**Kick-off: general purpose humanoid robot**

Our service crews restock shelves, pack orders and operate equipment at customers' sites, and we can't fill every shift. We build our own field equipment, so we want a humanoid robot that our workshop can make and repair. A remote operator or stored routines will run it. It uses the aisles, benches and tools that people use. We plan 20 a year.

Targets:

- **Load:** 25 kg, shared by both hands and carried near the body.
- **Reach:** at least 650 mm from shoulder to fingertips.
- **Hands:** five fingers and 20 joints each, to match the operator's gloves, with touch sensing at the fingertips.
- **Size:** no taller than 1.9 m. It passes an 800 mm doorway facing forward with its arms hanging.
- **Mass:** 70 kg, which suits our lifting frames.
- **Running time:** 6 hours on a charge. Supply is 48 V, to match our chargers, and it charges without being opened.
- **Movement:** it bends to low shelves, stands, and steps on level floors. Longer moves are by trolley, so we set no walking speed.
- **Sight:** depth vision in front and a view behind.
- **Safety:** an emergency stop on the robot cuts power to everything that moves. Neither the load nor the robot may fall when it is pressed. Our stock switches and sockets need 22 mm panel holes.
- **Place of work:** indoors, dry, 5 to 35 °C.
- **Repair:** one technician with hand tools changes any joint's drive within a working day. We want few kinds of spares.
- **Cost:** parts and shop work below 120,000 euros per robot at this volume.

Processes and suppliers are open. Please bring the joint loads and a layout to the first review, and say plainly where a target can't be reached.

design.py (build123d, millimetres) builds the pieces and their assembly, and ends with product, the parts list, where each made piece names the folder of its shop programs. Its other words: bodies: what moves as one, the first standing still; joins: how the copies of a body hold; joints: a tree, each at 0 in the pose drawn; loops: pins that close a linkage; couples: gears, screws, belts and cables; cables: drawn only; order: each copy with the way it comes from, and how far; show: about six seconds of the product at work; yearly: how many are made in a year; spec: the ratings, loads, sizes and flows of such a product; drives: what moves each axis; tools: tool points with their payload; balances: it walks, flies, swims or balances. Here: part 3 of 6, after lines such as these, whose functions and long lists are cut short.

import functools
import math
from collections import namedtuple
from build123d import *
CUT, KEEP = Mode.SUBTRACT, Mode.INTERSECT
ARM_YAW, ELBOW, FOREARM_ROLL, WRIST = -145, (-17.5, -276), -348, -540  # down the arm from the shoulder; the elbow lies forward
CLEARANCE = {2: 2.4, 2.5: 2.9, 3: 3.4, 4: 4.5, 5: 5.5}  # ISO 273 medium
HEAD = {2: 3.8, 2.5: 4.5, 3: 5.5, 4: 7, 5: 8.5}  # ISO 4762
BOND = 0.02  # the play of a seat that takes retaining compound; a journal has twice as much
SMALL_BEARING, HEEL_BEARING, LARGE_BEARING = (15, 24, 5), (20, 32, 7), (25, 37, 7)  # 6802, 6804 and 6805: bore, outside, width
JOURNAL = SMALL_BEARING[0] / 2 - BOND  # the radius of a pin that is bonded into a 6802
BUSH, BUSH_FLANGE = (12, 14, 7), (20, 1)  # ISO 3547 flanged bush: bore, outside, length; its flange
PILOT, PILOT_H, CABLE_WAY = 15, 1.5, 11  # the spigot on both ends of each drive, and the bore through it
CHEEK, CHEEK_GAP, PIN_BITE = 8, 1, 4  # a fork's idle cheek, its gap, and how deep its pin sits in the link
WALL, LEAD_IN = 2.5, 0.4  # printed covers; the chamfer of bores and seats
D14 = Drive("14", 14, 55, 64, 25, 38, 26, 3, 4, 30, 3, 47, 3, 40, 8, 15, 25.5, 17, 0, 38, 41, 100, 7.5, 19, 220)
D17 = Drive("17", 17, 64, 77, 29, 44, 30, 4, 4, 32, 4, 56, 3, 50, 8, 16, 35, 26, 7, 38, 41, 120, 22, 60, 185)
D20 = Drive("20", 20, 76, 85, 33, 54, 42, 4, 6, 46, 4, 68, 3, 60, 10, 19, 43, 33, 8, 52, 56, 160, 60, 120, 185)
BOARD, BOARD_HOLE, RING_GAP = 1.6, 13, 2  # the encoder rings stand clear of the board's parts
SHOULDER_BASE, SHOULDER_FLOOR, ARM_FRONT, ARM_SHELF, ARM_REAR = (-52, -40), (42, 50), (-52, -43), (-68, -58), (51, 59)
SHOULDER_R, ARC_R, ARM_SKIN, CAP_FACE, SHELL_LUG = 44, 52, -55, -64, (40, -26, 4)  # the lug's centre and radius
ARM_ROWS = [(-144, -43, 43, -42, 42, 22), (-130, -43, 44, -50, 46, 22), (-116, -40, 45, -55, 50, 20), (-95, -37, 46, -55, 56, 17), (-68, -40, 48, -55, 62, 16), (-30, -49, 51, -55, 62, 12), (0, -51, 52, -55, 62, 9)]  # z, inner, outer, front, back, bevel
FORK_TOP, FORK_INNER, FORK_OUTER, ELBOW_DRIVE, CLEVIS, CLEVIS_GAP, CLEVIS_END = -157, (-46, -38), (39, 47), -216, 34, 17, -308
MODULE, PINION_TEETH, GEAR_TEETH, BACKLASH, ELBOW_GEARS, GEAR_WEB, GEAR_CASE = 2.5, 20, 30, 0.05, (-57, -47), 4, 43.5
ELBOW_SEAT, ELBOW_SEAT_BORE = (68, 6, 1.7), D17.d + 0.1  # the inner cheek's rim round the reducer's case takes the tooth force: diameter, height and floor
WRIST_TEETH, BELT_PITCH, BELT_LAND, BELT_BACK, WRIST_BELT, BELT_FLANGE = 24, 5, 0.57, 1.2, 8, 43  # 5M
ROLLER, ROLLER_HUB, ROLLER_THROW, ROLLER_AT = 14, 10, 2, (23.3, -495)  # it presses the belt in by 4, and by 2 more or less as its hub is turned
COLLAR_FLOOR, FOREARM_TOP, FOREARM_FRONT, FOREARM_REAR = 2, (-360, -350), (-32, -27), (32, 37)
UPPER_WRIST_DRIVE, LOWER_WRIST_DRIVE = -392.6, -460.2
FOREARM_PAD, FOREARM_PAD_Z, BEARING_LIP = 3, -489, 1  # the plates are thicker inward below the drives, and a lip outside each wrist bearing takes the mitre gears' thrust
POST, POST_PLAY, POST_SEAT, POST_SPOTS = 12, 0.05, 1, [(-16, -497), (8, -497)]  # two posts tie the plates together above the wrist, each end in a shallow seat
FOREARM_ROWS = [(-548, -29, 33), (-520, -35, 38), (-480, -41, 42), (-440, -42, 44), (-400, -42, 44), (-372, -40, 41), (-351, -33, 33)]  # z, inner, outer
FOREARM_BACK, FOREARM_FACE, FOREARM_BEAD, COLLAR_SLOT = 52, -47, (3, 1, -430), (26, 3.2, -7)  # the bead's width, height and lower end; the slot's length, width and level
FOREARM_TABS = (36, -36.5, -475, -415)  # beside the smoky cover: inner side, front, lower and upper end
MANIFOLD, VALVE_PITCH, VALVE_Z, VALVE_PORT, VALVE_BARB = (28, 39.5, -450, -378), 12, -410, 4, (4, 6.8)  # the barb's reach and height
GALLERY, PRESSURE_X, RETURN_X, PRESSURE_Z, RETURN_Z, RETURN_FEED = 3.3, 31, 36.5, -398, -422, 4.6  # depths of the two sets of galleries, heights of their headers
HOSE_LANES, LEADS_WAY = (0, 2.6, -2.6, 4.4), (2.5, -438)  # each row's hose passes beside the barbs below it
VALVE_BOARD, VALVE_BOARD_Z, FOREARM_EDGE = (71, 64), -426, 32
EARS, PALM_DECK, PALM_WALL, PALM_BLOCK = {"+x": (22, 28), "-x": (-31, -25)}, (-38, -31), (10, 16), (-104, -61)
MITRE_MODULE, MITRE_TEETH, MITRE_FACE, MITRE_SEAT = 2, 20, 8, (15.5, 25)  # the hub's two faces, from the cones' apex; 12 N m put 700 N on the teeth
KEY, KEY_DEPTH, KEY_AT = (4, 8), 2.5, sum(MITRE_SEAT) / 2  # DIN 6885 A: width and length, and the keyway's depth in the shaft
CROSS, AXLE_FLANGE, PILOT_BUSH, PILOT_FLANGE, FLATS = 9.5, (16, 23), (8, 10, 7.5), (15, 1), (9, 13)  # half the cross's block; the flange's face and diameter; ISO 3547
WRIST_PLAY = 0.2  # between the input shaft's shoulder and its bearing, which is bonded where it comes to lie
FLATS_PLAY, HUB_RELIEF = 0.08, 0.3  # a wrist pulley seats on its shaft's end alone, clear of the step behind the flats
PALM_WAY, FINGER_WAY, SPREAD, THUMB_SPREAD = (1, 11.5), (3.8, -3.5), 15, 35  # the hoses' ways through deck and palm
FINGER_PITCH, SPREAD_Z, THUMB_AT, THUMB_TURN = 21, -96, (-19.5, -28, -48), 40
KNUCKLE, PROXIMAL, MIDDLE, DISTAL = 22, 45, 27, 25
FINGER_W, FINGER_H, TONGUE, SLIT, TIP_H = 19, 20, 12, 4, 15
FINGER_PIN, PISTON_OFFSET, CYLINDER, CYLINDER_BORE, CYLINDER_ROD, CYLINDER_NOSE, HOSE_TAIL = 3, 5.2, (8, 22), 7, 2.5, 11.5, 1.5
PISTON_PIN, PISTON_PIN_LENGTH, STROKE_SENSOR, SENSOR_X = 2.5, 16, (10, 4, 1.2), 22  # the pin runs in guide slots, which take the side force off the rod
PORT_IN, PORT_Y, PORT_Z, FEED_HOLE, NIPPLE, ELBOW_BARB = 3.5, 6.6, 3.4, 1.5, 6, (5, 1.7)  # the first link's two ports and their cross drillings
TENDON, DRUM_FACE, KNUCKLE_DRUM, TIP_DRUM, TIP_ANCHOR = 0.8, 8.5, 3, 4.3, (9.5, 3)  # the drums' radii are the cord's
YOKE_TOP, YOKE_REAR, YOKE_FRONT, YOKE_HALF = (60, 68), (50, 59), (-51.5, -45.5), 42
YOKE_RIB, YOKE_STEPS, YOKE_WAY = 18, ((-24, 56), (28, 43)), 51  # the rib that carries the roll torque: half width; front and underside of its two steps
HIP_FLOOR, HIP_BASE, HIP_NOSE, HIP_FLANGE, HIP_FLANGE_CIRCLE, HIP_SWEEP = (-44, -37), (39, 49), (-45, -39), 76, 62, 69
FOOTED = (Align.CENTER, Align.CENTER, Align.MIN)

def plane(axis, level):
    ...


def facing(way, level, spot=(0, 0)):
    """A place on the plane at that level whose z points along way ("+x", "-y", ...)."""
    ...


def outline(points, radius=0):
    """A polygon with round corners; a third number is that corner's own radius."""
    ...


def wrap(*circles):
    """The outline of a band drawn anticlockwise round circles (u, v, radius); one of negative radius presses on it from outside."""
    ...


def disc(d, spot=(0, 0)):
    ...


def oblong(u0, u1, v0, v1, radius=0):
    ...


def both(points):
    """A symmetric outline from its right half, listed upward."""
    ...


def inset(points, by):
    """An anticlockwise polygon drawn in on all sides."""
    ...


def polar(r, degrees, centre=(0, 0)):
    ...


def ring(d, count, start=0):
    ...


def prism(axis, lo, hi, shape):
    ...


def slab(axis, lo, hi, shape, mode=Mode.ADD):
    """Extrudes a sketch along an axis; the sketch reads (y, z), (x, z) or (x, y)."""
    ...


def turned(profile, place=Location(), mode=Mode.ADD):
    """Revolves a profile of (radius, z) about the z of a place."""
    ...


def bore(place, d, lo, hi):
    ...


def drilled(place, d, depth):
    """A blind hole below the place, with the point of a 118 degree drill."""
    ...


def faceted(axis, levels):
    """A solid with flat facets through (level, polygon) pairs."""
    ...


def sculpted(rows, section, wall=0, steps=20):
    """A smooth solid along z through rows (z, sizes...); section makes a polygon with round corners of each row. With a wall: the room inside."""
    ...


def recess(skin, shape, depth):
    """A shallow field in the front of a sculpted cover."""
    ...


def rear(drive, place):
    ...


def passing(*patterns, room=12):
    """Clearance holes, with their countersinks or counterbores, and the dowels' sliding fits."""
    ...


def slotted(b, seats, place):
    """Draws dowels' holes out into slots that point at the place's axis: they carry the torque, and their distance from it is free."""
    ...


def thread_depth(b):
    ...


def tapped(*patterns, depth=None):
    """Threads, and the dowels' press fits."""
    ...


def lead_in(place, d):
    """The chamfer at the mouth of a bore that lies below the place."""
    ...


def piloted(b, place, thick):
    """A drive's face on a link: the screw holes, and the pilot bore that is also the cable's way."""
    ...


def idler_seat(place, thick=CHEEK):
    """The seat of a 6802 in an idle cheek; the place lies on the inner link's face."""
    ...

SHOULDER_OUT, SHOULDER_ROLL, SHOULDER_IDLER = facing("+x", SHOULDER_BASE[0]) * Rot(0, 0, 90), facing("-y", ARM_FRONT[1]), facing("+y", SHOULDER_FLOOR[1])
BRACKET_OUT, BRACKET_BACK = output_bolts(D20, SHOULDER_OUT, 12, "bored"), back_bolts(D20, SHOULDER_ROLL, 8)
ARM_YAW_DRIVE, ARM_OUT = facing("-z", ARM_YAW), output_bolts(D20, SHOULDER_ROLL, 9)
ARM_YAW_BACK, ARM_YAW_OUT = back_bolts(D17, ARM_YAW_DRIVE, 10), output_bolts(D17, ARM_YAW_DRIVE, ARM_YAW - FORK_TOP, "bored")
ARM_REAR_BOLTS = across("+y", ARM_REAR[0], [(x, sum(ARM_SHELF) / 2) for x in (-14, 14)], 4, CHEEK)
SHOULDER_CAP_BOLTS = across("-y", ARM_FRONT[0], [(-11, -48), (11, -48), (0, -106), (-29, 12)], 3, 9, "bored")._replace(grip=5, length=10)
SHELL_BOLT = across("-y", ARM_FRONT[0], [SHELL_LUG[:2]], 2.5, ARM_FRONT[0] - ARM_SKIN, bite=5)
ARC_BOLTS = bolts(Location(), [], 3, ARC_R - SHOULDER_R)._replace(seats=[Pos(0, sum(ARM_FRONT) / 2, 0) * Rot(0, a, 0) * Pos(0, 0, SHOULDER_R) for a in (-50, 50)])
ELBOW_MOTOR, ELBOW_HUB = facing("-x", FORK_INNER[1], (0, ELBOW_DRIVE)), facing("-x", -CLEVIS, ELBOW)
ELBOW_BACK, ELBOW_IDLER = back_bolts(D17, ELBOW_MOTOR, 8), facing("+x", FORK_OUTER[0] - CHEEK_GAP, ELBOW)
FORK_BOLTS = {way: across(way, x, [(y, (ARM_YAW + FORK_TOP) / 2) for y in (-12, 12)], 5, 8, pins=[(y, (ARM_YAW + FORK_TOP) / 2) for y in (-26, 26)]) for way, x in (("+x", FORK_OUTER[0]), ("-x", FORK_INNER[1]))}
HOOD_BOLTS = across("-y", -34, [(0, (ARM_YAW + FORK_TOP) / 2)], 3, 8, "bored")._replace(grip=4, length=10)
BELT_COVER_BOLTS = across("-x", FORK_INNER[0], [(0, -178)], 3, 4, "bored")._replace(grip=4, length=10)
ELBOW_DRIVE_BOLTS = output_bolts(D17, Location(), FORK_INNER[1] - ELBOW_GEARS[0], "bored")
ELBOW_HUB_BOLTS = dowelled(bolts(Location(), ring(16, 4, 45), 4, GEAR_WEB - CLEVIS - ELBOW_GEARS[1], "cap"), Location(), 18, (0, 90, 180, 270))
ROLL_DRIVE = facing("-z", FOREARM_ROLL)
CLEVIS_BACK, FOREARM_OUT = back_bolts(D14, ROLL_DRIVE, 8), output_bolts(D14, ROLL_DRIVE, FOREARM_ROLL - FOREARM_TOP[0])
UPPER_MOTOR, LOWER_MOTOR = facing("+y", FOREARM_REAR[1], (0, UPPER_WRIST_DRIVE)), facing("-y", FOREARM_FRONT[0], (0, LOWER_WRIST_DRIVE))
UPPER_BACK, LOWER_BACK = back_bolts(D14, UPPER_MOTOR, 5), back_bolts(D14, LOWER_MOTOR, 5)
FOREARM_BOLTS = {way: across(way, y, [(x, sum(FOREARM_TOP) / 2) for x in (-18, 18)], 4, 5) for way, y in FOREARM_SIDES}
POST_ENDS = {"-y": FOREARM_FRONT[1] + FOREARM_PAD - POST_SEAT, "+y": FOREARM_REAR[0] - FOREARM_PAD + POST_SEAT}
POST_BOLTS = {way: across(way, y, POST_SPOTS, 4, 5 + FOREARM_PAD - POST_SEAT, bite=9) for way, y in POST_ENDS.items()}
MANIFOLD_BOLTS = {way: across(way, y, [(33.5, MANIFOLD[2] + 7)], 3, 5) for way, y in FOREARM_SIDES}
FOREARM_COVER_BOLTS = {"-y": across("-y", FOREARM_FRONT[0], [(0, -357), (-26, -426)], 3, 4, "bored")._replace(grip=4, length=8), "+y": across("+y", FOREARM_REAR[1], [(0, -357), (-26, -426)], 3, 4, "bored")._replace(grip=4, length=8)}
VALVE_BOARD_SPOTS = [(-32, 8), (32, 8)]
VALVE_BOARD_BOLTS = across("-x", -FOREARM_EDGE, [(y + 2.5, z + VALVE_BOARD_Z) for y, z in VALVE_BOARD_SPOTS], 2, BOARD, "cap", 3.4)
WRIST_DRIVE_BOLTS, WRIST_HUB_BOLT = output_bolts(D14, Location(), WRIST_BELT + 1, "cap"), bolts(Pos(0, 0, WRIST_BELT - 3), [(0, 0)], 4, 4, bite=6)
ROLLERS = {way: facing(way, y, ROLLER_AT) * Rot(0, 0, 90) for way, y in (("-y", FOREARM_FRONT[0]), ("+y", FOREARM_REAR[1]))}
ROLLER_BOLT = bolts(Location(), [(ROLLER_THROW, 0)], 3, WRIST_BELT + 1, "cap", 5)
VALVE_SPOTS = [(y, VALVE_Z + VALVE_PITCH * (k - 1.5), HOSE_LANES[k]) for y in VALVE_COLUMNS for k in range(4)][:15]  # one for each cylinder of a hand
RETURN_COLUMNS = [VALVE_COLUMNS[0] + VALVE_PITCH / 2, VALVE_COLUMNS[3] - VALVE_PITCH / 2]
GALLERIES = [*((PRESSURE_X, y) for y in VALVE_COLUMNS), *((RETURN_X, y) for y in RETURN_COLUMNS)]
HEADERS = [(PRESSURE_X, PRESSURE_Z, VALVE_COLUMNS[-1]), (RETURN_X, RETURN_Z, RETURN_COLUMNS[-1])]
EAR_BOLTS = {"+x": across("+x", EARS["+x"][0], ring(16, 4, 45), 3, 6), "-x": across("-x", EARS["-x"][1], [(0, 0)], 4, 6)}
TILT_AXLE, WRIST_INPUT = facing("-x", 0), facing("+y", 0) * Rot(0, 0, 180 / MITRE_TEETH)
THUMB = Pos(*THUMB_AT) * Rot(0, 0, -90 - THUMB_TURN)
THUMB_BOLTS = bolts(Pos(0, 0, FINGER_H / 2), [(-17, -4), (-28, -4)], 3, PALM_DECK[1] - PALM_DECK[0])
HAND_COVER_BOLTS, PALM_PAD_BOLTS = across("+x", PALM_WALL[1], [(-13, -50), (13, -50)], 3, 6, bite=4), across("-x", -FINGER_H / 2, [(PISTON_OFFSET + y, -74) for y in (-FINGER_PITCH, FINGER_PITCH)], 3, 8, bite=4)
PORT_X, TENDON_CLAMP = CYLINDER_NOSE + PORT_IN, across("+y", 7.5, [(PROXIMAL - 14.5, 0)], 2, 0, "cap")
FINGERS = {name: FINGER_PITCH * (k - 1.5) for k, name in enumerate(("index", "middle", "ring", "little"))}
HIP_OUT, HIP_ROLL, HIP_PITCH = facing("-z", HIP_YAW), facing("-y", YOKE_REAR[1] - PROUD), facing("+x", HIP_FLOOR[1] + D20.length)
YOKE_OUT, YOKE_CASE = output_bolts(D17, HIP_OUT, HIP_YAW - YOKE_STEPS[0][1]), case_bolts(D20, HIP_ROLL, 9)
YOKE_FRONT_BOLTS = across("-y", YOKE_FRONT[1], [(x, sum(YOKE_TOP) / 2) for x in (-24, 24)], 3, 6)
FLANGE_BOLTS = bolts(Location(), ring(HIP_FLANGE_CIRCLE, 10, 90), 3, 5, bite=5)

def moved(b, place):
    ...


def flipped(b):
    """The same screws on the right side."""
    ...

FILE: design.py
# ======== Arm (the left one)
def make_shoulder_bracket():
    with BuildPart() as bracket:
        slab("x", *SHOULDER_BASE, wrap((0, 0, 28), (SHOULDER_FLOOR[1], -28, 0), (SHOULDER_FLOOR[1], 28, 0)))
        slab("y", *SHOULDER_FLOOR, wrap((0, 0, 36), (SHOULDER_BASE[1], 28, 0), (SHOULDER_BASE[1], -28, 0)))
        piloted(BRACKET_OUT, SHOULDER_OUT, 12)
        piloted(BRACKET_BACK, rear(D20, SHOULDER_ROLL), 8)
        slab("x", SHOULDER_BASE[0], SHOULDER_BASE[0] + 7, oblong(0, 60, -5, 5), CUT)  # the cables' groove
    return bracket.part


def make_upper_arm_link():
    with BuildPart() as link:
        slab("y", *ARM_FRONT, wrap((0, 0, SHOULDER_R), (-24, ARM_SHELF[0], 0), (24, ARM_SHELF[0], 0)))
        slab("y", *ARM_FRONT, outline([(-24, ARM_SHELF[0]), (-8, -112, 5), (8, -112, 5), (24, ARM_SHELF[0])]))
        for way in (1, -1):
            slab("y", *ARM_FRONT, wrap(*[(way * SHELL_LUG[0], *SHELL_LUG[1:]), (way * 43, -8, 0), (way * 20, -30, 0), (way * 31, -46, 0)][::way]))
        slab("z", *ARM_SHELF, oblong(-22, 22, ARM_FRONT[1], ARM_REAR[0]))
        piloted(ARM_OUT, SHOULDER_ROLL, 9)
        piloted(ARM_YAW_BACK, rear(D17, ARM_YAW_DRIVE), 10)
        slab("y", ARM_FRONT[0], ARM_FRONT[1], disc(10, (0, -50)), CUT)  # the cables' way back in
        tapped(SHOULDER_CAP_BOLTS, flipped(SHOULDER_CAP_BOLTS._replace(seats=SHOULDER_CAP_BOLTS.seats[-1:])), SHELL_BOLT, flipped(SHELL_BOLT), depth=9)
        tapped(ARM_REAR_BOLTS, ARC_BOLTS)
    return link.part


def make_upper_arm_cheek():
    with BuildPart() as cheek:
        slab("y", *ARM_REAR, wrap((0, 0, 30), (-18, ARM_SHELF[0] + 3, 3), (18, ARM_SHELF[0] + 3, 3)))
        idler_seat(SHOULDER_IDLER)
        passing(ARM_REAR_BOLTS)
    return cheek.part


def make_shoulder_arc():
    with BuildPart() as arc:
        turned([(SHOULDER_R, 0), (ARC_R, 0), (ARC_R, 7.5), (ARC_R - 1.5, 9), (SHOULDER_R, 9)], facing("-y", ARM_FRONT[1]))
        slab("y", -60, -40, oblong(-60, 60, -60, 1), CUT)
        slab("y", -60, ARM_FRONT[0] + 3, oblong(-5, 5, 40, 60), CUT)  # index notch
        passing(ARC_BOLTS)
        for seat in ARC_BOLTS.seats:
            bore(seat, CLEARANCE[3], -1, 1)
    return arc.part


def arm_section(inner, outer, front, back, bevel):
    return [(inner + bevel, front, 5), (outer - bevel, front, 5), (outer, front + bevel * 1.2, 8), (outer, back - bevel, 8), (outer - bevel, back, 8), (inner + bevel, back, 8), (inner, back - bevel, 8), (inner, front + bevel * 1.2, 8)]


@functools.cache
def make_upper_arm_shell():
    skin = sculpted(ARM_ROWS, arm_section)
    with BuildPart() as shell:
        add(skin)
        add(sculpted(ARM_ROWS, arm_section, WALL), mode=CUT)
        slab("y", ARM_SKIN, ARM_FRONT[1] + 3, disc(2 * SHELL_LUG[2] + 5, SHELL_LUG[:2]))
        slab("y", ARM_FRONT[0], ARM_FRONT[1] + 3.1, outline(both([(30, -50), (SHOULDER_R + 0.4, SHELL_LUG[1] - 2), (SHOULDER_R + 0.4, 1)])), CUT)  # room for the link's lugs
        passing(SHELL_BOLT)
        slab("y", -70, 70, wrap((0, 0, SHOULDER_R + 0.5), (0, 30, SHOULDER_R + 0.5)), CUT)
        slab("y", ARM_FRONT[1], 70, outline([(0, 0), (0, 10), (-80, 10), (-80, -60), (-32, -60, 6)]), CUT)  # room for the bracket
        slab("y", ARM_FRONT[0] - 0.2, ARM_FRONT[1], wrap((0, 0, SHOULDER_R + 0.3), (-24.3, ARM_SHELF[0], 0), (-8, -112, 1), (8, -112, 1), (24.3, ARM_SHELF[0], 0)), CUT)
        recess(skin, outline([(27, -52), (36, -44), (35, -86), (27, -96)], 1.5), 1)
        recess(skin, oblong(-15, 15, -136, -124, 2), 1)
        recess(skin, oblong(-2, 2, -146, -138, 1), 1.2)  # index mark
        slab("y", -70, -45, wrap((0, -40, 5.5), (0, -51, 5.5)), CUT)
        for seat in SHOULDER_CAP_BOLTS.seats[:3]:
            add(Solid.make_cylinder(3.5, 2, Plane(seat)))
            bore(seat, CLEARANCE[3], 0, 5)
    return shell.part


@functools.cache
def make_shoulder_cap():
    strip = [(-11, -115), (11, -115), (19, -42), (15, 33), (-15, 33), (-19, -42)]
    with BuildPart() as cap:
        turned([(0, 3), (SHOULDER_R - 1, 3), (SHOULDER_R - 1, 5), (SHOULDER_R - 8, 9), (14, 11), (0, 11)], facing("-y", ARM_FRONT[0]))
        turned([(SHOULDER_R - 3.5, 0), (SHOULDER_R - 1, 0), (SHOULDER_R - 1, 3), (SHOULDER_R - 3.5, 3)], facing("-y", ARM_FRONT[0]))
        add(Solid.make_loft([outline(inset(strip, by), 6 - by).outer_wire().moved(plane("y", y).location) for y, by in ((ARM_SKIN - 0.1, 0), (CAP_FACE + 2, 0), (CAP_FACE, 2))], ruled=True))
        slab("y", CAP_FACE, CAP_FACE + 0.8, oblong(-20, 20, -43, -42), CUT)
        slab("y", CAP_FACE, CAP_FACE + 1.2, wrap((0, -57, 2), (0, -50, 2)), CUT)
        slab("y", CAP_FACE, -59, outline([(-21, 0), (-21, 28), (-33, 20), (-37, 0)], 2), CUT)
        slab("y", CAP_FACE + 2.5, -45, wrap((0, 0, 5.5), (0, -52, 5.5)), CUT)  # the cables' channel
        add(Solid.make_cylinder(4, 4, Plane(SHOULDER_CAP_BOLTS.seats[3])))
        passing(SHOULDER_CAP_BOLTS)
    return cap.part


def make_elbow_bridge():
    with BuildPart() as bridge:
        slab("z", FORK_TOP, ARM_YAW, oblong(FORK_INNER[1], FORK_OUTER[0], -34, 34))
        piloted(ARM_YAW_OUT, ARM_YAW_DRIVE, 12)
        tapped(*FORK_BOLTS.values(), HOOD_BOLTS, moved(HOOD_BOLTS, Rot(0, 0, 180)))
    return bridge.part


def elbow_cheek(way):
    slab("x", *(FORK_OUTER if way == "+x" else FORK_INNER), wrap((-31, ARM_YAW - 3, 3), (*ELBOW, 25 if way == "+x" else GEAR_CASE), (0, ELBOW_DRIVE, 34), (31, ARM_YAW - 3, 3)))
    passing(FORK_BOLTS[way])


@functools.cache
def make_elbow_outer_cheek():
    with BuildPart() as cheek:
        elbow_cheek("+x")
        piloted(ELBOW_BACK, rear(D17, ELBOW_MOTOR), 8)
        idler_seat(ELBOW_IDLER)
        slab("x", FORK_OUTER[0], FORK_OUTER[0] + 5.5, wrap((0, ELBOW_DRIVE, 4.5), (45, ELBOW_DRIVE, 4.5)), CUT)  # the cables' groove
    return cheek.part


@functools.cache
def make_elbow_inner_cheek():
    with BuildPart() as cheek:
        elbow_cheek("-x")
        d, height, floor = ELBOW_SEAT
        slab("x", FORK_INNER[1], FORK_INNER[1] + height, disc(d, (0, ELBOW_DRIVE)))
        bore(ELBOW_MOTOR, ELBOW_SEAT_BORE, -height, -floor)
        lead_in(facing("+x", FORK_INNER[1] + height, (0, ELBOW_DRIVE)), ELBOW_SEAT_BORE)
        bore(ELBOW_MOTOR, 49, -floor, 8)
        slab("x", FORK_INNER[0], FORK_INNER[1] - 1, disc(LARGE_BEARING[1], ELBOW), CUT)
        slab("x", *FORK_INNER, disc(LARGE_BEARING[1] - 3, ELBOW), CUT)
        lead_in(facing("-x", FORK_INNER[0], ELBOW), LARGE_BEARING[1])
        tapped(BELT_COVER_BOLTS, depth=8)
    return cheek.part


@functools.cache
def make_elbow_hood():
    def section(inner, outer, front, bevel):
        return [(inner + bevel, front), (outer - bevel, front), (outer, front + bevel), (outer, 30), (inner, 30), (inner, front + bevel)]

    with BuildPart() as hood:
        add(faceted("z", [(z, section(*sizes)) for z, *sizes in ((-190, -44, 49, -41, 5), (-180, -46, 51, -50, 14), (-160, -46, 50, -48, 14), (ARM_YAW - 0.5, -44, 48, -42, 8))]))
        slab("z", -200, ARM_YAW, oblong(FORK_INNER[0] - 5, FORK_OUTER[1] + 5, -34, 40), CUT)
        for lo, hi in ((FORK_INNER[0] - 5, FORK_INNER[1] + 0.3), (FORK_OUTER[0] - 0.3, FORK_OUTER[1] + 5)):
            slab("z", -200, ARM_YAW, oblong(lo, hi, -37.2, 0), CUT)
        slab("x", FORK_INNER[0] - 5, FORK_INNER[1] + 0.3, wrap((-31, ARM_YAW - 3, 3.3), (*ELBOW, GEAR_CASE + 0.3), (31, ARM_YAW - 3, 3.3)), CUT)
        slab("x", -32, 36, outline([(-30, -187), (-39, -187), (-46.5, -179), (-44.5, -161), (-30, -159)]), CUT)
        slab("y", -60, -47.8, oblong(-22, 26, -174, -163, 3), CUT)
        passing(HOOD_BOLTS)
    return hood.part


def pitch_radius(teeth):
    return teeth * BELT_PITCH / math.tau

def toothed(teeth, lo, hi):
    """The rim of an HTD 5M pulley."""
    r = pitch_radius(teeth) - BELT_LAND
    slab("z", lo, hi, disc(2 * r))
    add([prism("z", lo, hi, wrap((r - 0.6, 0, 1.6), (r + 1, 0, 1.7))).rotate(Axis.Z, 360 * k / teeth) for k in range(teeth)], mode=CUT)


def half_tooth(module, teeth, radius):
    """Half the angle that an involute tooth of 20 degrees takes up at that radius."""
    r, angle = module * teeth / 2, math.radians(20)
    roll = math.acos(min(r * math.cos(angle) / radius, 1))
    return math.degrees((math.pi * module / 2 - BACKLASH) / (2 * r) + math.tan(angle) - angle - math.tan(roll) + roll)


def involute(teeth):
    """The outline of a spur gear."""
    r, half = MODULE * teeth / 2, functools.partial(half_tooth, MODULE, teeth)
    base, root, tip = r * math.cos(math.radians(20)), r - 1.25 * MODULE, r + MODULE
    radii, edges = [base + (tip - base) * (k / 6) ** 1.5 for k in range(7)], []
    for k in range(teeth):
        mid, pitch = 360 * k / teeth, 360 / teeth
        rising, falling = ([Vector(*polar(radius, mid + way * half(radius))) for radius in radii] for way in (-1, 1))
        gap = [Vector(*polar(root, mid + a)) for a in (half(base), pitch / 2, pitch - half(base))]
        edges += [Edge.make_spline(rising), Edge.make_three_point_arc(rising[-1], Vector(*polar(tip, mid)), falling[-1]), Edge.make_spline(falling[::-1]), Edge.make_line(falling[0], gap[0]),
                  Edge.make_three_point_arc(*gap), Edge.make_line(gap[-1], Vector(*polar(base, mid + pitch - half(base))))]
    return Face(Wire(edges))


def gear_rim(teeth, lo, hi, blank):
    slab("z", lo, hi, disc(MODULE * (teeth + 2)) if blank else involute(teeth))


def make_elbow_pinion(blank=False):
    lo, hi = FORK_INNER[1] - ELBOW_GEARS[1], FORK_INNER[1] - ELBOW_GEARS[0]
    with BuildPart() as pinion:
        gear_rim(PINION_TEETH, lo, hi, blank)
        slab("z", 0, lo, disc(41))
        piloted(ELBOW_DRIVE_BOLTS, Location(), hi)
    return pinion.part


def make_elbow_gear(blank=False):
    lo, hi = -CLEVIS - ELBOW_GEARS[1], -CLEVIS - ELBOW_GEARS[0]
    with BuildPart() as gear:
        gear_rim(GEAR_TEETH, lo, hi, blank)
        slab("z", lo + GEAR_WEB, hi, disc(59), CUT)
        slab("z", 0, lo - 1, disc(LARGE_BEARING[0] - 2 * BOND))
        slab("z", lo - 1, lo, disc(LARGE_BEARING[0] + 3))
        passing(ELBOW_HUB_BOLTS)
    return gear.part


def make_belt(motor_z):
    """Drawn smooth, on the pulleys' lands and under the tension roller"""
    r, span = pitch_radius(WRIST_TEETH), motor_z - WRIST
    with BuildPart() as belt:
        for face, mode in ((BELT_BACK, Mode.ADD), (-BELT_LAND, CUT)):
            slab("z", -WRIST_BELT / 2, WRIST_BELT / 2, wrap((0, 0, r + face), (span, 0, r + face), (motor_z - ROLLER_AT[1], ROLLER_AT[0], face - BELT_BACK - ROLLER / 2)), mode)
    return belt.part


def make_roller_hub():
    with BuildPart() as hub:
        turned([(0, 0), (ROLLER_HUB / 2 + 1, 0), (ROLLER_HUB / 2 + 1, 0.9), (ROLLER_HUB / 2, 0.9), (ROLLER_HUB / 2, WRIST_BELT + 1), (0, WRIST_BELT + 1)])
        passing(ROLLER_BOLT)
    return hub.part


@functools.cache
def make_belt_cover():
    def shape(by):
        return wrap((-4, -190, 24 - by), (*ELBOW, GEAR_CASE - by), (0, ELBOW_DRIVE, 31.5 - by))

    with BuildPart() as cover:
        slab("x", ELBOW_GEARS[0] - 5.5, FORK_INNER[0], shape(0))
        chamfer(cover.faces().sort_by(Axis.X)[0].edges(), 2)
        slab("x", ELBOW_GEARS[0] - 3, FORK_INNER[0], shape(2.5), CUT)
        add(Solid.make_cylinder(5.5, 15, Plane(BELT_COVER_BOLTS.seats[0])))
        passing(BELT_COVER_BOLTS, room=20)
    return cover.part


def make_elbow_hub():
    """The outer pin of the elbow, with its domed cap; the origin lies on the idle cheek's gap."""
    face, top = CLEVIS - FORK_OUTER[0] + CHEEK_GAP, CHEEK_GAP + 1 + SMALL_BEARING[2]
    with BuildPart() as hub:
        turned([(0, face - 8), (7.1, face - 8), (JOURNAL, face - 7.6), (JOURNAL, top), (9, top), (9, top + 2.5), (24, top + 2.5), (24, top + 4), (16, top + 7), (0, top + 7)])
    return hub.part


@functools.cache
def make_elbow_clevis():
    floor = FOREARM_ROLL + D14.length
    with BuildPart() as clevis:
        slab("x", -CLEVIS, CLEVIS, wrap((*ELBOW, 22), (-22, CLEVIS_END, 0), (22, CLEVIS_END, 0), (22, floor + 2, 6)))
        slab("x", -CLEVIS_GAP, CLEVIS_GAP, oblong(-50, 50, floor + 8, -240), CUT)
        slab("z", CLEVIS_END, floor, disc(D14.d + 0.6), CUT)
        slab("z", CLEVIS_END, floor, oblong(-CLEVIS_GAP, CLEVIS_GAP, -50, 50), CUT)
        piloted(CLEVIS_BACK, rear(D14, ROLL_DRIVE), 8)
        slab("x", CLEVIS - 9, CLEVIS, disc(PILOT, ELBOW), CUT)
        tapped(moved(ELBOW_HUB_BOLTS, ELBOW_HUB))
    return clevis.part


def make_forearm_top():
    with BuildPart() as block:
        slab("z", *FOREARM_TOP, oblong(-24, 24, FOREARM_FRONT[1], FOREARM_REAR[0]))
        passing(FOREARM_OUT)
        slab("z", *FOREARM_TOP, disc(CABLE_WAY), CUT)
        slab("z", FOREARM_TOP[0], FOREARM_TOP[0] + 4, oblong(-30, 30, -5, 5), CUT)  # the cables' groove
        tapped(*FOREARM_BOLTS.values())
    return block.part


def make_forearm_post():
    r, length, depth = (POST - POST_PLAY) / 2, POST_ENDS["+y"] - POST_ENDS["-y"], thread_depth(POST_BOLTS["+y"])
    with BuildPart() as post:
        turned([(0, 0), (r - 0.2, 0), (r, 0.2), (r, length - 0.2), (r - 0.2, length), (0, length)])
        for low in (0, length - depth):
            bore(Location(), POST_BOLTS["+y"].d, low, low + depth)
    return post.part


def forearm_plate(way, own, own_bolts, other):
    lo, hi = FOREARM_FRONT if way == "-y" else FOREARM_REAR
    thick, outside = hi - lo + FOREARM_PAD, lo if way == "-y" else hi
    foot, hub = (lo, lo + thick) if way == "-y" else (hi - thick, hi), facing(way, outside, (0, WRIST))
    edge = [(-24, FOREARM_TOP[1], 2), (-FOREARM_EDGE, -372, 10), (-FOREARM_EDGE, -478, 20), (-17, WRIST - 17, 16), (17, WRIST - 17, 16), (FOREARM_EDGE, -478, 20), (38.5, -450, 8), (38.5, -380, 8), (24, FOREARM_TOP[1], 2)]
    slab("y", *foot, outline(edge))
    slab("z", FOREARM_PAD_Z, FOREARM_TOP[1], oblong(-40, 40, FOREARM_FRONT[1], FOREARM_REAR[0]), CUT)
    piloted(own_bolts, rear(D14, own), 5)
    slab("y", lo, hi, disc(D14.d + 0.4, (0, other)), CUT)
    bore(hub, SMALL_BEARING[1] - 3, -BEARING_LIP, 0)
    bore(hub, SMALL_BEARING[1], -thick, -BEARING_LIP)
    lead_in(hub * Pos(0, 0, -thick) * Rot(180, 0, 0), SMALL_BEARING[1])
    slab("y", *foot, disc(12, (0, -508)), CUT)
    for seat in POST_BOLTS[way].seats:
        bore(seat, POST, -POST_SEAT, 0)
    passing(FOREARM_BOLTS[way], MANIFOLD_BOLTS[way], POST_BOLTS[way])
    tapped(FOREARM_COVER_BOLTS[way], depth=5)
    tapped(moved(ROLLER_BOLT, ROLLERS[way]), depth=thick)
    tapped(VALVE_BOARD_BOLTS._replace(seats=[VALVE_BOARD_BOLTS.seats[way == "+y"]]))


@functools.cache
def make_forearm_front_plate():
    with BuildPart() as plate:
        forearm_plate("-y", UPPER_MOTOR, UPPER_BACK, LOWER_WRIST_DRIVE)
    return plate.part


@functools.cache
def make_forearm_rear_plate():
    with BuildPart() as plate:
        forearm_plate("+y", LOWER_MOTOR, LOWER_BACK, UPPER_WRIST_DRIVE)
    return plate.part


def make_wrist_drive_pulley():
    with BuildPart() as pulley:
        toothed(WRIST_TEETH, 0.9, WRIST_BELT + 1)
        slab("z", 0, 0.9, disc(BELT_FLANGE))
        passing(WRIST_DRIVE_BOLTS)
        bore(Location(), PILOT, 0, WRIST_BELT + 1)
    return pulley.part


def flats(play=0):
    """A shaft end with four flats."""
    u, v = ((size - play) / 2 for size in FLATS)
    return oblong(-u, u, -v, v, 2)


def make_wrist_pulley():
    with BuildPart() as pulley:
        toothed(WRIST_TEETH, 0, WRIST_BELT + 0.1)
        slab("z", WRIST_BELT + 0.1, WRIST_BELT + 1, disc(BELT_FLANGE))
        slab("z", 0, WRIST_BELT - 3, flats(), CUT)
        passing(WRIST_HUB_BOLT)
    return pulley.part


def make_wrist_ring():
    with BuildPart() as trim:
        turned([(13, 0), (19, 0), (19, 4), (18, 5), (14, 5), (13, 4)])
    return trim.part


def trunnion(way, start, face, play=0):
    """A shaft of the wrist: shoulder, bearing seat, and the pulley's flats."""
    place, shoulder = facing(way, face), -BEARING_LIP - SMALL_BEARING[2] - play
    turned([(0, start - abs(face)), (9, start - abs(face)), (9, shoulder), (JOURNAL, shoulder), (JOURNAL, 1 - HUB_RELIEF), (0, 1 - HUB_RELIEF)], place)
    extrude(flats(FLATS_PLAY).moved(place * Pos(0, 0, 1 - HUB_RELIEF)), amount=WRIST_BELT - 3 + HUB_RELIEF, dir=Plane(place).z_dir)
    tapped(moved(WRIST_HUB_BOLT, place * Pos(0, 0, 1)))


def key_outline():
    width, length = KEY
    return wrap(*((0, KEY_AT + way * (length - width) / 2, width / 2) for way in (-1, 1)))


def make_key():
    with BuildPart() as key:
        slab("x", BUSH[0] / 2 - KEY_DEPTH, BUSH[0] / 2 - KEY_DEPTH + KEY[0], key_outline())
    return key.part


def keyway():
    slab("x", BUSH[0] / 2 - KEY_DEPTH, BUSH[0], key_outline(), CUT)


def make_mitre_gear():
    """The origin is the apex of its pitch cone. The gaps are those of the spur gear on its back cone, and shrink toward the apex."""
    r, slant, (front, back) = MITRE_MODULE * MITRE_TEETH / 2, math.sqrt(0.5), MITRE_SEAT
    cone, teeth = r / slant, MITRE_TEETH / slant
    toe, tip = 1 - MITRE_FACE / cone, (r + MITRE_MODULE * slant, r - MITRE_MODULE * slant)

    def gap(scale):
        spots = [polar(cone + h * MITRE_MODULE, 180 / teeth - half_tooth(MITRE_MODULE, teeth, cone + h * MITRE_MODULE) + 0.08) for h in (-1.25, -0.8, -0.4, 0.1, 0.6, 1.2)]
        left, right = ([Vector(u * slant, way * v, 2 * r - u * slant) * scale for u, v in spots] for way in (1, -1))
        return Wire([Edge.make_line(*left[:2]), Edge.make_spline(left[1:]), Edge.make_line(left[-1], right[-1]), Edge.make_spline(right[:0:-1]), Edge.make_line(right[1], right[0]), Edge.make_line(right[0], left[0])])

    cutter = Solid.make_loft([gap(toe - 0.05), gap(1.05)], ruled=True)
    with BuildPart() as gear:
        turned([(BUSH[0] / 2, front), (2 * r * toe - front, front), (tip[0] * toe, tip[1] * toe), tip, (2 * r - back, back), (BUSH[0] / 2, back)])
        add([cutter.rotate(Axis.Z, 360 * (k + 0.5) / MITRE_TEETH) for k in range(MITRE_TEETH)], mode=CUT)
        slab("z", front, back, oblong(0, BUSH[0] / 2 + 1.8, -KEY[0] / 2, KEY[0] / 2), CUT)
    return gear.part


def make_wrist_cross():
    """The front pulley bends the wrist by its trunnion; it carries the tilt axle, and the nose of the input shaft."""
    low, high, boss = BUSH_FLANGE[1] - MITRE_SEAT[0], AXLE_FLANGE[0] - BUSH_FLANGE[1], MITRE_SEAT[0] - PILOT_FLANGE[1]
    with BuildPart() as cross:
        slab("x", low, high, oblong(-CROSS, CROSS, -CROSS, CROSS))
        trunnion("-y", CROSS, FOREARM_FRONT[0])
        slab("y", CROSS, boss, disc(PILOT_FLANGE[0]))
        slab("x", low, high, disc(BUSH[1]), CUT)
        slab("y", 0, boss, disc(PILOT_BUSH[1]), CUT)
    return cross.part


def make_wrist_input_shaft():
    (front, back), nose, seat = MITRE_SEAT, PILOT_BUSH[0] / 2, BUSH[0] / 2 + 0.01
    with BuildPart() as shaft:
        turned([(0, front - 7), (nose - 0.4, front - 7), (nose, front - 6.6), (nose, front), (seat - 0.3, front), (seat, front + 0.3), (seat, back), (0, back)])
        trunnion("+z", back, FOREARM_REAR[1], WRIST_PLAY)
        keyway()
    return shaft.part


def make_wrist_axle():
    """Its flange turns the hand; the screw in its other end clamps the gear to the palm's inner ear."""
    (face, d), end, seat = AXLE_FLANGE, MITRE_SEAT[1], BUSH[0] / 2 + 0.01
    with BuildPart() as axle:
        turned([(0, -EARS["+x"][0]), (d / 2, -EARS["+x"][0]), (d / 2, -face), (seat, -face), (seat, end - 0.3), (seat - 0.3, end), (0, end)])
        keyway()
        tapped(moved(EAR_BOLTS["+x"], TILT_AXLE.inverse()), depth=EARS["+x"][0] - face)
        tapped(moved(EAR_BOLTS["-x"], TILT_AXLE.inverse()))
    return axle.part


@functools.cache
def make_manifold():
    """Each valve takes pressure through its threaded stem from the gallery under its column, and drains through its face into the gallery between two columns."""
    lo, hi, bottom, top = MANIFOLD
    with BuildPart() as block:
        slab("x", lo, hi, oblong(FOREARM_FRONT[1], FOREARM_REAR[0], bottom, top))
        for spot in GALLERIES:
            drilled(facing("+z", top, spot), GALLERY, top - VALVE_SPOTS[0][1] + 1.5)
            slab("z", top - 6.5, top, disc(VALVE_PORT, spot), CUT)
        for x, z, end in HEADERS:
            drilled(facing("-y", FOREARM_FRONT[1], (x, z)), GALLERY, end + 4 - FOREARM_FRONT[1])
            slab("y", FOREARM_FRONT[1], FOREARM_FRONT[1] + 6.5, disc(VALVE_PORT, (x, z)), CUT)
        for y, z, _ in VALVE_SPOTS:
            drain = min(RETURN_COLUMNS, key=lambda column: abs(column - y))
            slab("x", hi - 5.5, hi, disc(VALVE_PORT, (y, z)), CUT)
            slab("x", PRESSURE_X, hi, disc(1.8, (y, z)), CUT)
            slab("x", RETURN_X, hi, disc(1.2, (y + math.copysign(RETURN_FEED, drain - y), z)), CUT)
        slab("x", lo, hi, disc(5.5, LEADS_WAY), CUT)
        tapped(*MANIFOLD_BOLTS.values())
    return block.part


def make_valve():
    """Pressure enters by the stem, return leaves by the ring groove between two face seals, and the swivel barb is the metering port."""
    (reach, height), r = VALVE_BARB, VALVE_PITCH / 2 - 0.2
    with BuildPart() as valve:
        turned([(0, 0), (0.9, 0), (0.9, -3), (VALVE_PORT / 2, -3), (VALVE_PORT / 2, 0), (RETURN_FEED - 0.6, 0), (RETURN_FEED - 0.6, 0.5), (RETURN_FEED + 0.6, 0.5), (RETURN_FEED + 0.6, 0), (r, 0),
                (r, 4.4), (r - 0.8, 5.2), (1.6, 5.2), (1.6, 8.4), (0, 8.4)])
        slab("x", 0, reach, disc(2.2, (0, height)))
    return valve.part


def make_screw_plug():
    with BuildPart() as plug:
        turned([(0, -4.2), (VALVE_PORT / 2, -4.2), (VALVE_PORT / 2, -0.2), (0, -0.2)])
        slab("z", -2, 0, outline(ring(2.3, 6)), CUT)
    return plug.part


def make_hose_nipple():
    """Thread, hexagon with its bonded seal, and the ferrule that is crimped on the hose."""
    with BuildPart() as nipple:
        turned([(0, -4), (VALVE_PORT / 2, -4), (VALVE_PORT / 2, 0), (1.9, 2), (1.9, NIPPLE), (0, NIPPLE)])
        slab("z", 0, 2, outline(ring(6.9, 6)))
        bore(Location(), 1.4, -4, NIPPLE)
    return nipple.part


def make_hose_elbow():
    """A swivel elbow with its crimped ferrule along -x."""
    reach, height = ELBOW_BARB
    with BuildPart() as elbow:
        turned([(0, 0.8), (0.6, 0.8), (0.6, -2.7), (1.5, -2.7), (1.5, 0), (2.4, 0), (2.4, 3), (2, 3.4), (0, 3.4)])
        slab("x", -reach, -1.5, disc(2.2, (0, height)))
    return elbow.part


def make_valve_board():
    with BuildPart() as board:
        Box(*VALVE_BOARD, BOARD, align=FOOTED)
        with Locations(*[(y, -z) for y, z in VALVE_BOARD_SPOTS]):
            Hole(1.1)
    return board.part


def forearm_section(inner, outer):
    return [(inner + 9, FOREARM_FACE, 6), (outer - 9, FOREARM_FACE, 6), (outer, FOREARM_FRONT[0] - 3, 5), (outer, FOREARM_REAR[1] + 3, 5), (outer - 9, FOREARM_BACK, 6), (inner + 9, FOREARM_BACK, 6),
            (inner, FOREARM_REAR[1] + 3, 5), (inner, FOREARM_FRONT[0] - 3, 5)]


def forearm_window(by=0):
    """The smoky cover's outline: round at the top, open toward the wrist."""
    return wrap((1, -392, 37 - by), (-50 + by, -560, 0), (52 - by, -560, 0))


@functools.cache
def forearm_opening(by=0):
    """The room of the smoky cover. Where its edge would run out along the side walls, these stay with the front."""
    x, y, low, high = FOREARM_TABS
    tabs = [prism("y", y - by, FOREARM_FRONT[0], oblong(*sorted((way * x, way * 60)), low - by, high)) for way in (1, -1)]
    return prism("y", -60, FOREARM_FRONT[0], forearm_window(by).moved(Pos(0, -7))).cut(*tabs)


def forearm_hull():
    with BuildPart() as hull:
        add(sculpted(FOREARM_ROWS, forearm_section))
        add(faceted("x", [(36, [(-28, -468), (33, -468), (33, -359), (-28, -359)]), (52, [(-22, -434), (27, -434), (27, -386), (-22, -386)])]))  # blister over the valves
        add(sculpted(FOREARM_ROWS, forearm_section, 2), mode=CUT)
        add(faceted("x", [(34, [(-26, -466), (31, -466), (31, -361), (-26, -361)]), (50, [(-21, -433), (26, -433), (26, -387), (-21, -387)])]), mode=CUT)
        for pattern in FOREARM_COVER_BOLTS.values():
            for seat in pattern.seats:
                add(Solid.make_cylinder(4.5, 13, Plane(seat)))
            passing(pattern, room=20)
        slab("y", -25, 30, outline([(-60, -560), (60, -560), (60, -528), (-60, -505)]), CUT)  # room for the hand to bend
    return hull.part


@functools.cache
def make_forearm_shell():
    """The rear half."""
    with BuildPart() as shell:
        add(forearm_hull())
        slab("y", -60, 2.5, oblong(-60, 60, -560, -340), CUT)
    return shell.part


@functools.cache
def make_forearm_front():
    with BuildPart() as shell:
        add(forearm_hull())
        slab("y", 2.3, 60, oblong(-60, 60, -560, -340), CUT)
        skin = sculpted(FOREARM_ROWS, forearm_section)
        bead = prism("y", -60, FOREARM_FRONT[0] - 6, forearm_window(-FOREARM_BEAD[0]).moved(Pos(0, -7))) & prism("y", -60, 0, oblong(-60, 60, FOREARM_BEAD[2], -340))  # it ends before it runs out to a feather
        add((bead & skin.moved(Pos(0, -FOREARM_BEAD[1], 0))).cut(skin.moved(Pos(0, 1, 0))))
        passing(FOREARM_COVER_BOLTS["-y"], room=20)
        add(forearm_opening(), mode=CUT)
    return shell.part


@functools.cache
def make_forearm_cover():
    with BuildPart() as cover:
        add(forearm_hull())
        add(forearm_opening(0.2), mode=KEEP)
        turned([(0, 0), (20, 0), (20, 3.5), (0, 3.5)], facing("-y", FOREARM_FACE + 3.5, (0, WRIST)))
        slab("y", -60, -40, disc(26, (0, WRIST)), CUT)
        slab("y", -60, FOREARM_FACE + 1.5, disc(38.1, (0, WRIST)), CUT)
    return cover.part


# ======== Hand
def finger_root(y):
    return Plane((0, y, SPREAD_Z), (0, 0, -1), (1, 0, 0)).location


def stroke(degrees):
    """How far a piston moves to each side while its link swings that far."""
    return PISTON_OFFSET * math.tan(math.radians(degrees))


def guide_slot(centre, degrees, heading=0):
    return wrap(*((*polar(way * (stroke(degrees) + 0.2), heading, centre), PISTON_PIN / 2 + 0.03) for way in (-1, 1)))


def sensor_outline(by=0):
    length, width, _ = STROKE_SENSOR
    return wrap(*((way * (length - width) / 2, 0, width / 2 + by) for way in (-1, 1)))


def make_stroke_sensor():
    with BuildPart() as sensor:
        slab("z", 0, STROKE_SENSOR[2], sensor_outline())
    return sensor.part


def sensor_pocket(place):
    extrude(sensor_outline(0.1).moved(place), amount=STROKE_SENSOR[2] + 0.3, dir=Plane(place).z_dir, mode=CUT)


def palm_sensor(y):
    return facing("+x", FINGER_H / 2 - STROKE_SENSOR[2] - 0.3, (y + PISTON_OFFSET, -78)) * Rot(0, 0, 90)


def finger_sensor(y, z):
    """On the side of the first link that y points to, beside the cylinder on the side that z points to."""
    return facing("+y" if y > 0 else "-y", y * (FINGER_W / 2 - STROKE_SENSOR[2] - 0.3), (SENSOR_X, z * PISTON_OFFSET))


@functools.cache
def make_palm():
    half, thick = 2 * FINGER_PITCH, FINGER_H / 2
    with BuildPart() as palm:
        slab("z", *PALM_DECK, oblong(EARS["-x"][0], EARS["+x"][1], -20, 20))
        for lo, hi in EARS.values():
            slab("x", lo, hi, wrap((0, 0, 13), (-20, PALM_DECK[1], 0), (20, PALM_DECK[1], 0)))
        slab("x", *PALM_WALL, oblong(-20, 20, PALM_BLOCK[1] - 10, PALM_DECK[0]))
        slab("x", -thick, thick, oblong(-half, half, *PALM_BLOCK, 3))
        slab("x", -TONGUE / 2 - 0.1, TONGUE / 2 + 0.1, oblong(-50, 50, -115, SPREAD_Z + CYLINDER_NOSE - 0.5), CUT)
        for y in FINGERS.values():
            slab("x", -thick, thick, disc(FINGER_PIN, (y, SPREAD_Z)), CUT)
            slab("x", -thick, thick, guide_slot((y + PISTON_OFFSET, SPREAD_Z), SPREAD, 90), CUT)
            for d, spot in ((CYLINDER[0], (0, y + PISTON_OFFSET)), (4.2, (FINGER_WAY[0], y + FINGER_WAY[1]))):
                slab("z", SPREAD_Z + CYLINDER_NOSE - 0.5, PALM_BLOCK[1], disc(d, spot), CUT)
            slab("x", FINGER_WAY[0], thick, wrap((y + FINGER_WAY[1], -76, 2.3), (y + FINGER_WAY[1], -87, 2.3)), CUT)  # where the first link's hoses come out
            sensor_pocket(palm_sensor(y))
        slab("z", *PALM_DECK, disc(13, PALM_WAY), CUT)  # the hoses' way
        passing(*EAR_BOLTS.values(), moved(THUMB_BOLTS, THUMB), room=0.1)
        tapped(HAND_COVER_BOLTS, depth=6)
        tapped(PALM_PAD_BOLTS)
    return palm.part


def make_hand_cover():
    def section(half, crown):
        return [(10.3, -half, 0), (crown - 6, -half, 4), (crown, -half * 0.5, 20), (crown, half * 0.5, 20), (crown - 6, half, 4), (10.3, half, 0)]

    with BuildPart() as cover:
        add(sculpted([(-109, 41, 19.5), (-88, 43, 24), (-62, 41, 26), (-39, 31, 24)], section, steps=8))
        slab("x", 0, PALM_WALL[1], oblong(-20.3, 20.3, PALM_BLOCK[1] - 10.3, 0), CUT)
        slab("x", 0, 17, oblong(-34, 34, -103, PALM_BLOCK[1] - 13, 4), CUT)
        slab("x", 0, 12.8, oblong(-38.5, 38.5, -112, PALM_BLOCK[1] - 13), CUT)
        passing(HAND_COVER_BOLTS)
    return cover.part


@functools.cache
def make_palm_pad():
    thick = FINGER_H / 2
    with BuildPart() as pad:
        slab("x", -thick - 10, -thick, oblong(-36, 40, -105, -66, 8))
        chamfer(pad.faces().sort_by(Axis.X)[0].edges(), 3)
        passing(PALM_PAD_BOLTS)
    return pad.part


@functools.cache
def make_thumb_base():
    thick = FINGER_H / 2
    with BuildPart() as base:
        slab("z", -thick, thick, wrap((0, 0, 9.5), (-14, 9, 2), (-31, 9, 2), (-31, -7, 2)))
        slab("z", -TONGUE / 2 - 0.1, TONGUE / 2 + 0.1, oblong(0.5 - CYLINDER_NOSE, 20, -20, 20), CUT)
        slab("z", -thick, -5, oblong(-40, -15, -20, 20), CUT)  # the fingers' hoses pass under it
        slab("z", -thick, thick, disc(FINGER_PIN), CUT)
        slab("z", -thick, thick, guide_slot((0, PISTON_OFFSET), THUMB_SPREAD), CUT)
        slab("x", -40, 0.5 - CYLINDER_NOSE, disc(CYLINDER[0], (PISTON_OFFSET, 0)), CUT)
        tapped(THUMB_BOLTS)
    return base.part


def piston_slot(centre, degrees):
    return wrap((*polar(PISTON_OFFSET - 0.1, degrees, centre), PISTON_PIN / 2 + 0.03), (*polar(16, degrees, centre), PISTON_PIN / 2 + 0.03))


def make_knuckle():
    """Two slit tongues across each other: the sideways hinge at the origin, the first bending hinge ahead of it."""
    half, r = TONGUE / 2, FINGER_H / 2 - 0.5
    with BuildPart() as knuckle:
        slab("z", -half, half, wrap((0, 0, 8.5), (11, -half, 0), (11, half, 0)))
        slab("y", -half, half, wrap((KNUCKLE, 0, r), (11, half, 0), (11, -half, 0)))
        slab("z", -SLIT / 2, SLIT / 2, oblong(-12, 7.5, -12, 12), CUT)
        slab("y", -SLIT / 2, SLIT / 2, oblong(KNUCKLE / 2, 40, -12, 12), CUT)
        for degrees in (90, -90):  # one for each hand
            slab("z", -half, half, piston_slot((0, 0), degrees), CUT)
        slab("y", -half, half, piston_slot((KNUCKLE, 0), -135), CUT)
        slab("z", -half, half, disc(FINGER_PIN + 0.05), CUT)
        slab("y", -half, half, disc(FINGER_PIN + 0.05, (KNUCKLE, 0)), CUT)
    return knuckle.part


def make_proximal():
    """The upper cylinder bends the next link, and the lower one this link; each is fed from its own port on the back."""
    half, r, gap = FINGER_W / 2, FINGER_H / 2, TONGUE / 2 + 0.1
    with BuildPart() as link:
        slab("y", -half, half, wrap((0, 0, r), (PROXIMAL, 0, r)))
        for way in (1, -1):  # the tendons' drums
            side = sorted((way * DRUM_FACE, way * half))
            slab("y", *side, oblong(PROXIMAL - 17, PROXIMAL + r, -r, r), CUT)
            slab("y", *side, disc(2 * KNUCKLE_DRUM - TENDON, (PROXIMAL, 0)))
        for lo, hi in ((-r, CYLINDER_NOSE - 0.5), (PROXIMAL - CYLINDER_NOSE + 0.5, PROXIMAL + r)):
            slab("y", -gap, gap, oblong(lo, hi, -r, r), CUT)
        for x, up in ((0, -1), (PROXIMAL, 1)):
            slab("y", -half, half, disc(FINGER_PIN, (x, 0)), CUT)
            slab("y", -half, half, guide_slot((x, up * PISTON_OFFSET), 45), CUT)
            slab("x", CYLINDER_NOSE - 0.5, PROXIMAL - CYLINDER_NOSE + 0.5, disc(CYLINDER[0], (0, up * PISTON_OFFSET)), CUT)
            slab("z", r - 4.5, r, disc(3, (PORT_X, -up * PORT_Y)), CUT)
            slab("z", up * PORT_Z - 1, r, disc(FEED_HOLE + 0.1, (PORT_X, -up * PORT_Y)), CUT)
            slab("y", *sorted((-up * 2, -up * half)), disc(FEED_HOLE, (PORT_X, up * PORT_Z)), CUT)
            sensor_pocket(finger_sensor(up, up))
        slab("y", -half, -gap, disc(TENDON + 0.2, (PROXIMAL - KNUCKLE_DRUM - 0.5, 0)), CUT)  # the opening tendon is bonded in here
        bore(TENDON_CLAMP.seats[0], HEAD[2] + 0.5, 0, 2)
        tapped(TENDON_CLAMP)
    return link.part


def make_middle():
    half = TONGUE / 2
    with BuildPart() as link:
        slab("y", -half, half, wrap((0, 0, FINGER_H / 2 - 0.5), (MIDDLE, 0, TIP_H / 2 - 1)))
        slab("y", -DRUM_FACE, DRUM_FACE, outline([(11, -7.5), (MIDDLE - 8.5, -6.5), (MIDDLE - 8.5, 7.5), (11, 8.5)]))
        slab("y", -SLIT / 2, SLIT / 2, oblong(-12, 8, -12, 12), CUT)
        slab("y", -half, half, piston_slot((0, 0), 135), CUT)
        for x in (0, MIDDLE):
            slab("y", -half, half, disc(FINGER_PIN + 0.05, (x, 0)), CUT)
    return link.part


def make_distal():
    half, r = FINGER_W / 2, TIP_H / 2
    with BuildPart() as link:
        slab("y", -DRUM_FACE, DRUM_FACE, wrap((0, 0, r), (DISTAL - 4, 2.5, 3)))
        slab("y", -half, half, disc(2 * TIP_DRUM - TENDON))  # the tendons' drums
        slab("y", -half, half, oblong(9, 40, -12, -0.5), CUT)  # seat of the pad
        slab("y", -TONGUE / 2 - 0.1, TONGUE / 2 + 0.1, oblong(-12, 7.5, -12, 12), CUT)
        slab("y", -half, half, disc(FINGER_PIN), CUT)
        slab("y", -half, half, disc(1.8, TIP_ANCHOR), CUT)  # both tendons are knotted and bonded in here
    return link.part


def make_finger_pad():
    with BuildPart() as pad:
        slab("y", -8, 8, outline([(9.2, -0.5, 0), (9.2, -9, 3), (DISTAL + 1, -8, 7), (DISTAL + 1, -0.5, 0)]))
        slab("z", -10, 0, outline([(9, -8, 0), (DISTAL + 1, -8, 6), (DISTAL + 1, 8, 6), (9, 8, 0)]), KEEP)
    return pad.part


def make_finger_cylinder(port=None):
    """Along z, with its nose at the origin; it has a side port at that level, or else a hose tail."""
    (d, length), inside, gland = CYLINDER, CYLINDER_BORE / 2 + 0.02, CYLINDER_ROD / 2 + 0.02
    with BuildPart() as barrel:
        turned([(0, -length), (d / 2 - 0.02, -length), (d / 2 - 0.02, 0), (gland, 0), (gland, -2.5), (inside, -2.5), (inside, 2 - length), (0, 2 - length)])
        if port:
            slab("y", -d, d, disc(1.2, (PISTON_OFFSET - PORT_Z, port)), CUT)
        else:
            slab("z", -length - HOSE_TAIL, -length, disc(2.2))
            slab("z", -length - HOSE_TAIL, 2 - length, disc(0.8), CUT)
    return barrel.part


def make_finger_piston():
    """The origin is the middle of its eye."""
    head, rod = CYLINDER_BORE / 2, CYLINDER_ROD / 2
    with BuildPart() as piston:
        turned([(0, -24), (head, -24), (head, -21), (rod, -21), (rod, -1.6), (0, -1.6)])
        slab("y", 0.1 - SLIT / 2, SLIT / 2 - 0.1, disc(PISTON_PIN + 2))
        slab("y", -SLIT, SLIT, disc(PISTON_PIN), CUT)
    return piston.part

# ======== Leg (the left one)
def make_hip_yoke():
    with BuildPart() as yoke:
        slab("z", *YOKE_TOP, outline(both([(32, YOKE_FRONT[1]), (32, -36, 6), (24, -22, 12), (24, 8, 12), (34, 28, 12), (34, YOKE_REAR[1])])))
        for front, low in YOKE_STEPS:
            slab("z", low, YOKE_TOP[0], outline(both([(YOKE_RIB, front, 4), (YOKE_RIB, YOKE_REAR[0], 10.5), (30, YOKE_REAR[0]), (30, YOKE_REAR[1])])))
        slab("y", *YOKE_REAR, wrap((0, 0, YOKE_HALF), (34, YOKE_TOP[0], 0), (-34, YOKE_TOP[0], 0)))
        slab("y", *YOKE_REAR, disc(D20.out + 2), CUT)
        slab("z", YOKE_STEPS[0][1], YOKE_TOP[1], disc(CABLE_WAY), CUT)
        slab("y", YOKE_STEPS[1][0], YOKE_REAR[1], disc(9.5, (0, YOKE_WAY)), CUT)  # the cable's way
        passing(YOKE_OUT, YOKE_CASE, room=0.1)
        slotted(YOKE_CASE, (YOKE_CASE.pins[1], YOKE_CASE.spare[1]), HIP_ROLL)
        tapped(YOKE_FRONT_BOLTS)
    return yoke.part


def make_hip_front_plate():
    with BuildPart() as plate:
        slab("y", *YOKE_FRONT, outline(both([(YOKE_HALF, -41, 21), (YOKE_HALF, 51, 4), (31, YOKE_TOP[1], 2)])))
        slab("y", YOKE_FRONT[0], YOKE_FRONT[0] + 1, oblong(-34, 34, 42, 53, 3), CUT)
        slab("y", *YOKE_FRONT, disc(20), CUT)
        passing(YOKE_FRONT_BOLTS)
        tapped(moved(FLANGE_BOLTS, facing("-y", YOKE_FRONT[0])), depth=6)
    return plate.part


def make_hip_flange():
    r = HIP_FLANGE / 2
    with BuildPart() as flange:
        turned([(0, -11.5), (7.1, -11.5), (JOURNAL, -11.1), (JOURNAL, -6.5), (9, -6.5), (9, -6), (9.98, -5.5), (9.98, 0), (r, 0), (r, 4), (r - 1, 5), (21, 5), (19, 3.5), (0, 3.5)])
        passing(FLANGE_BOLTS)
    return flange.part
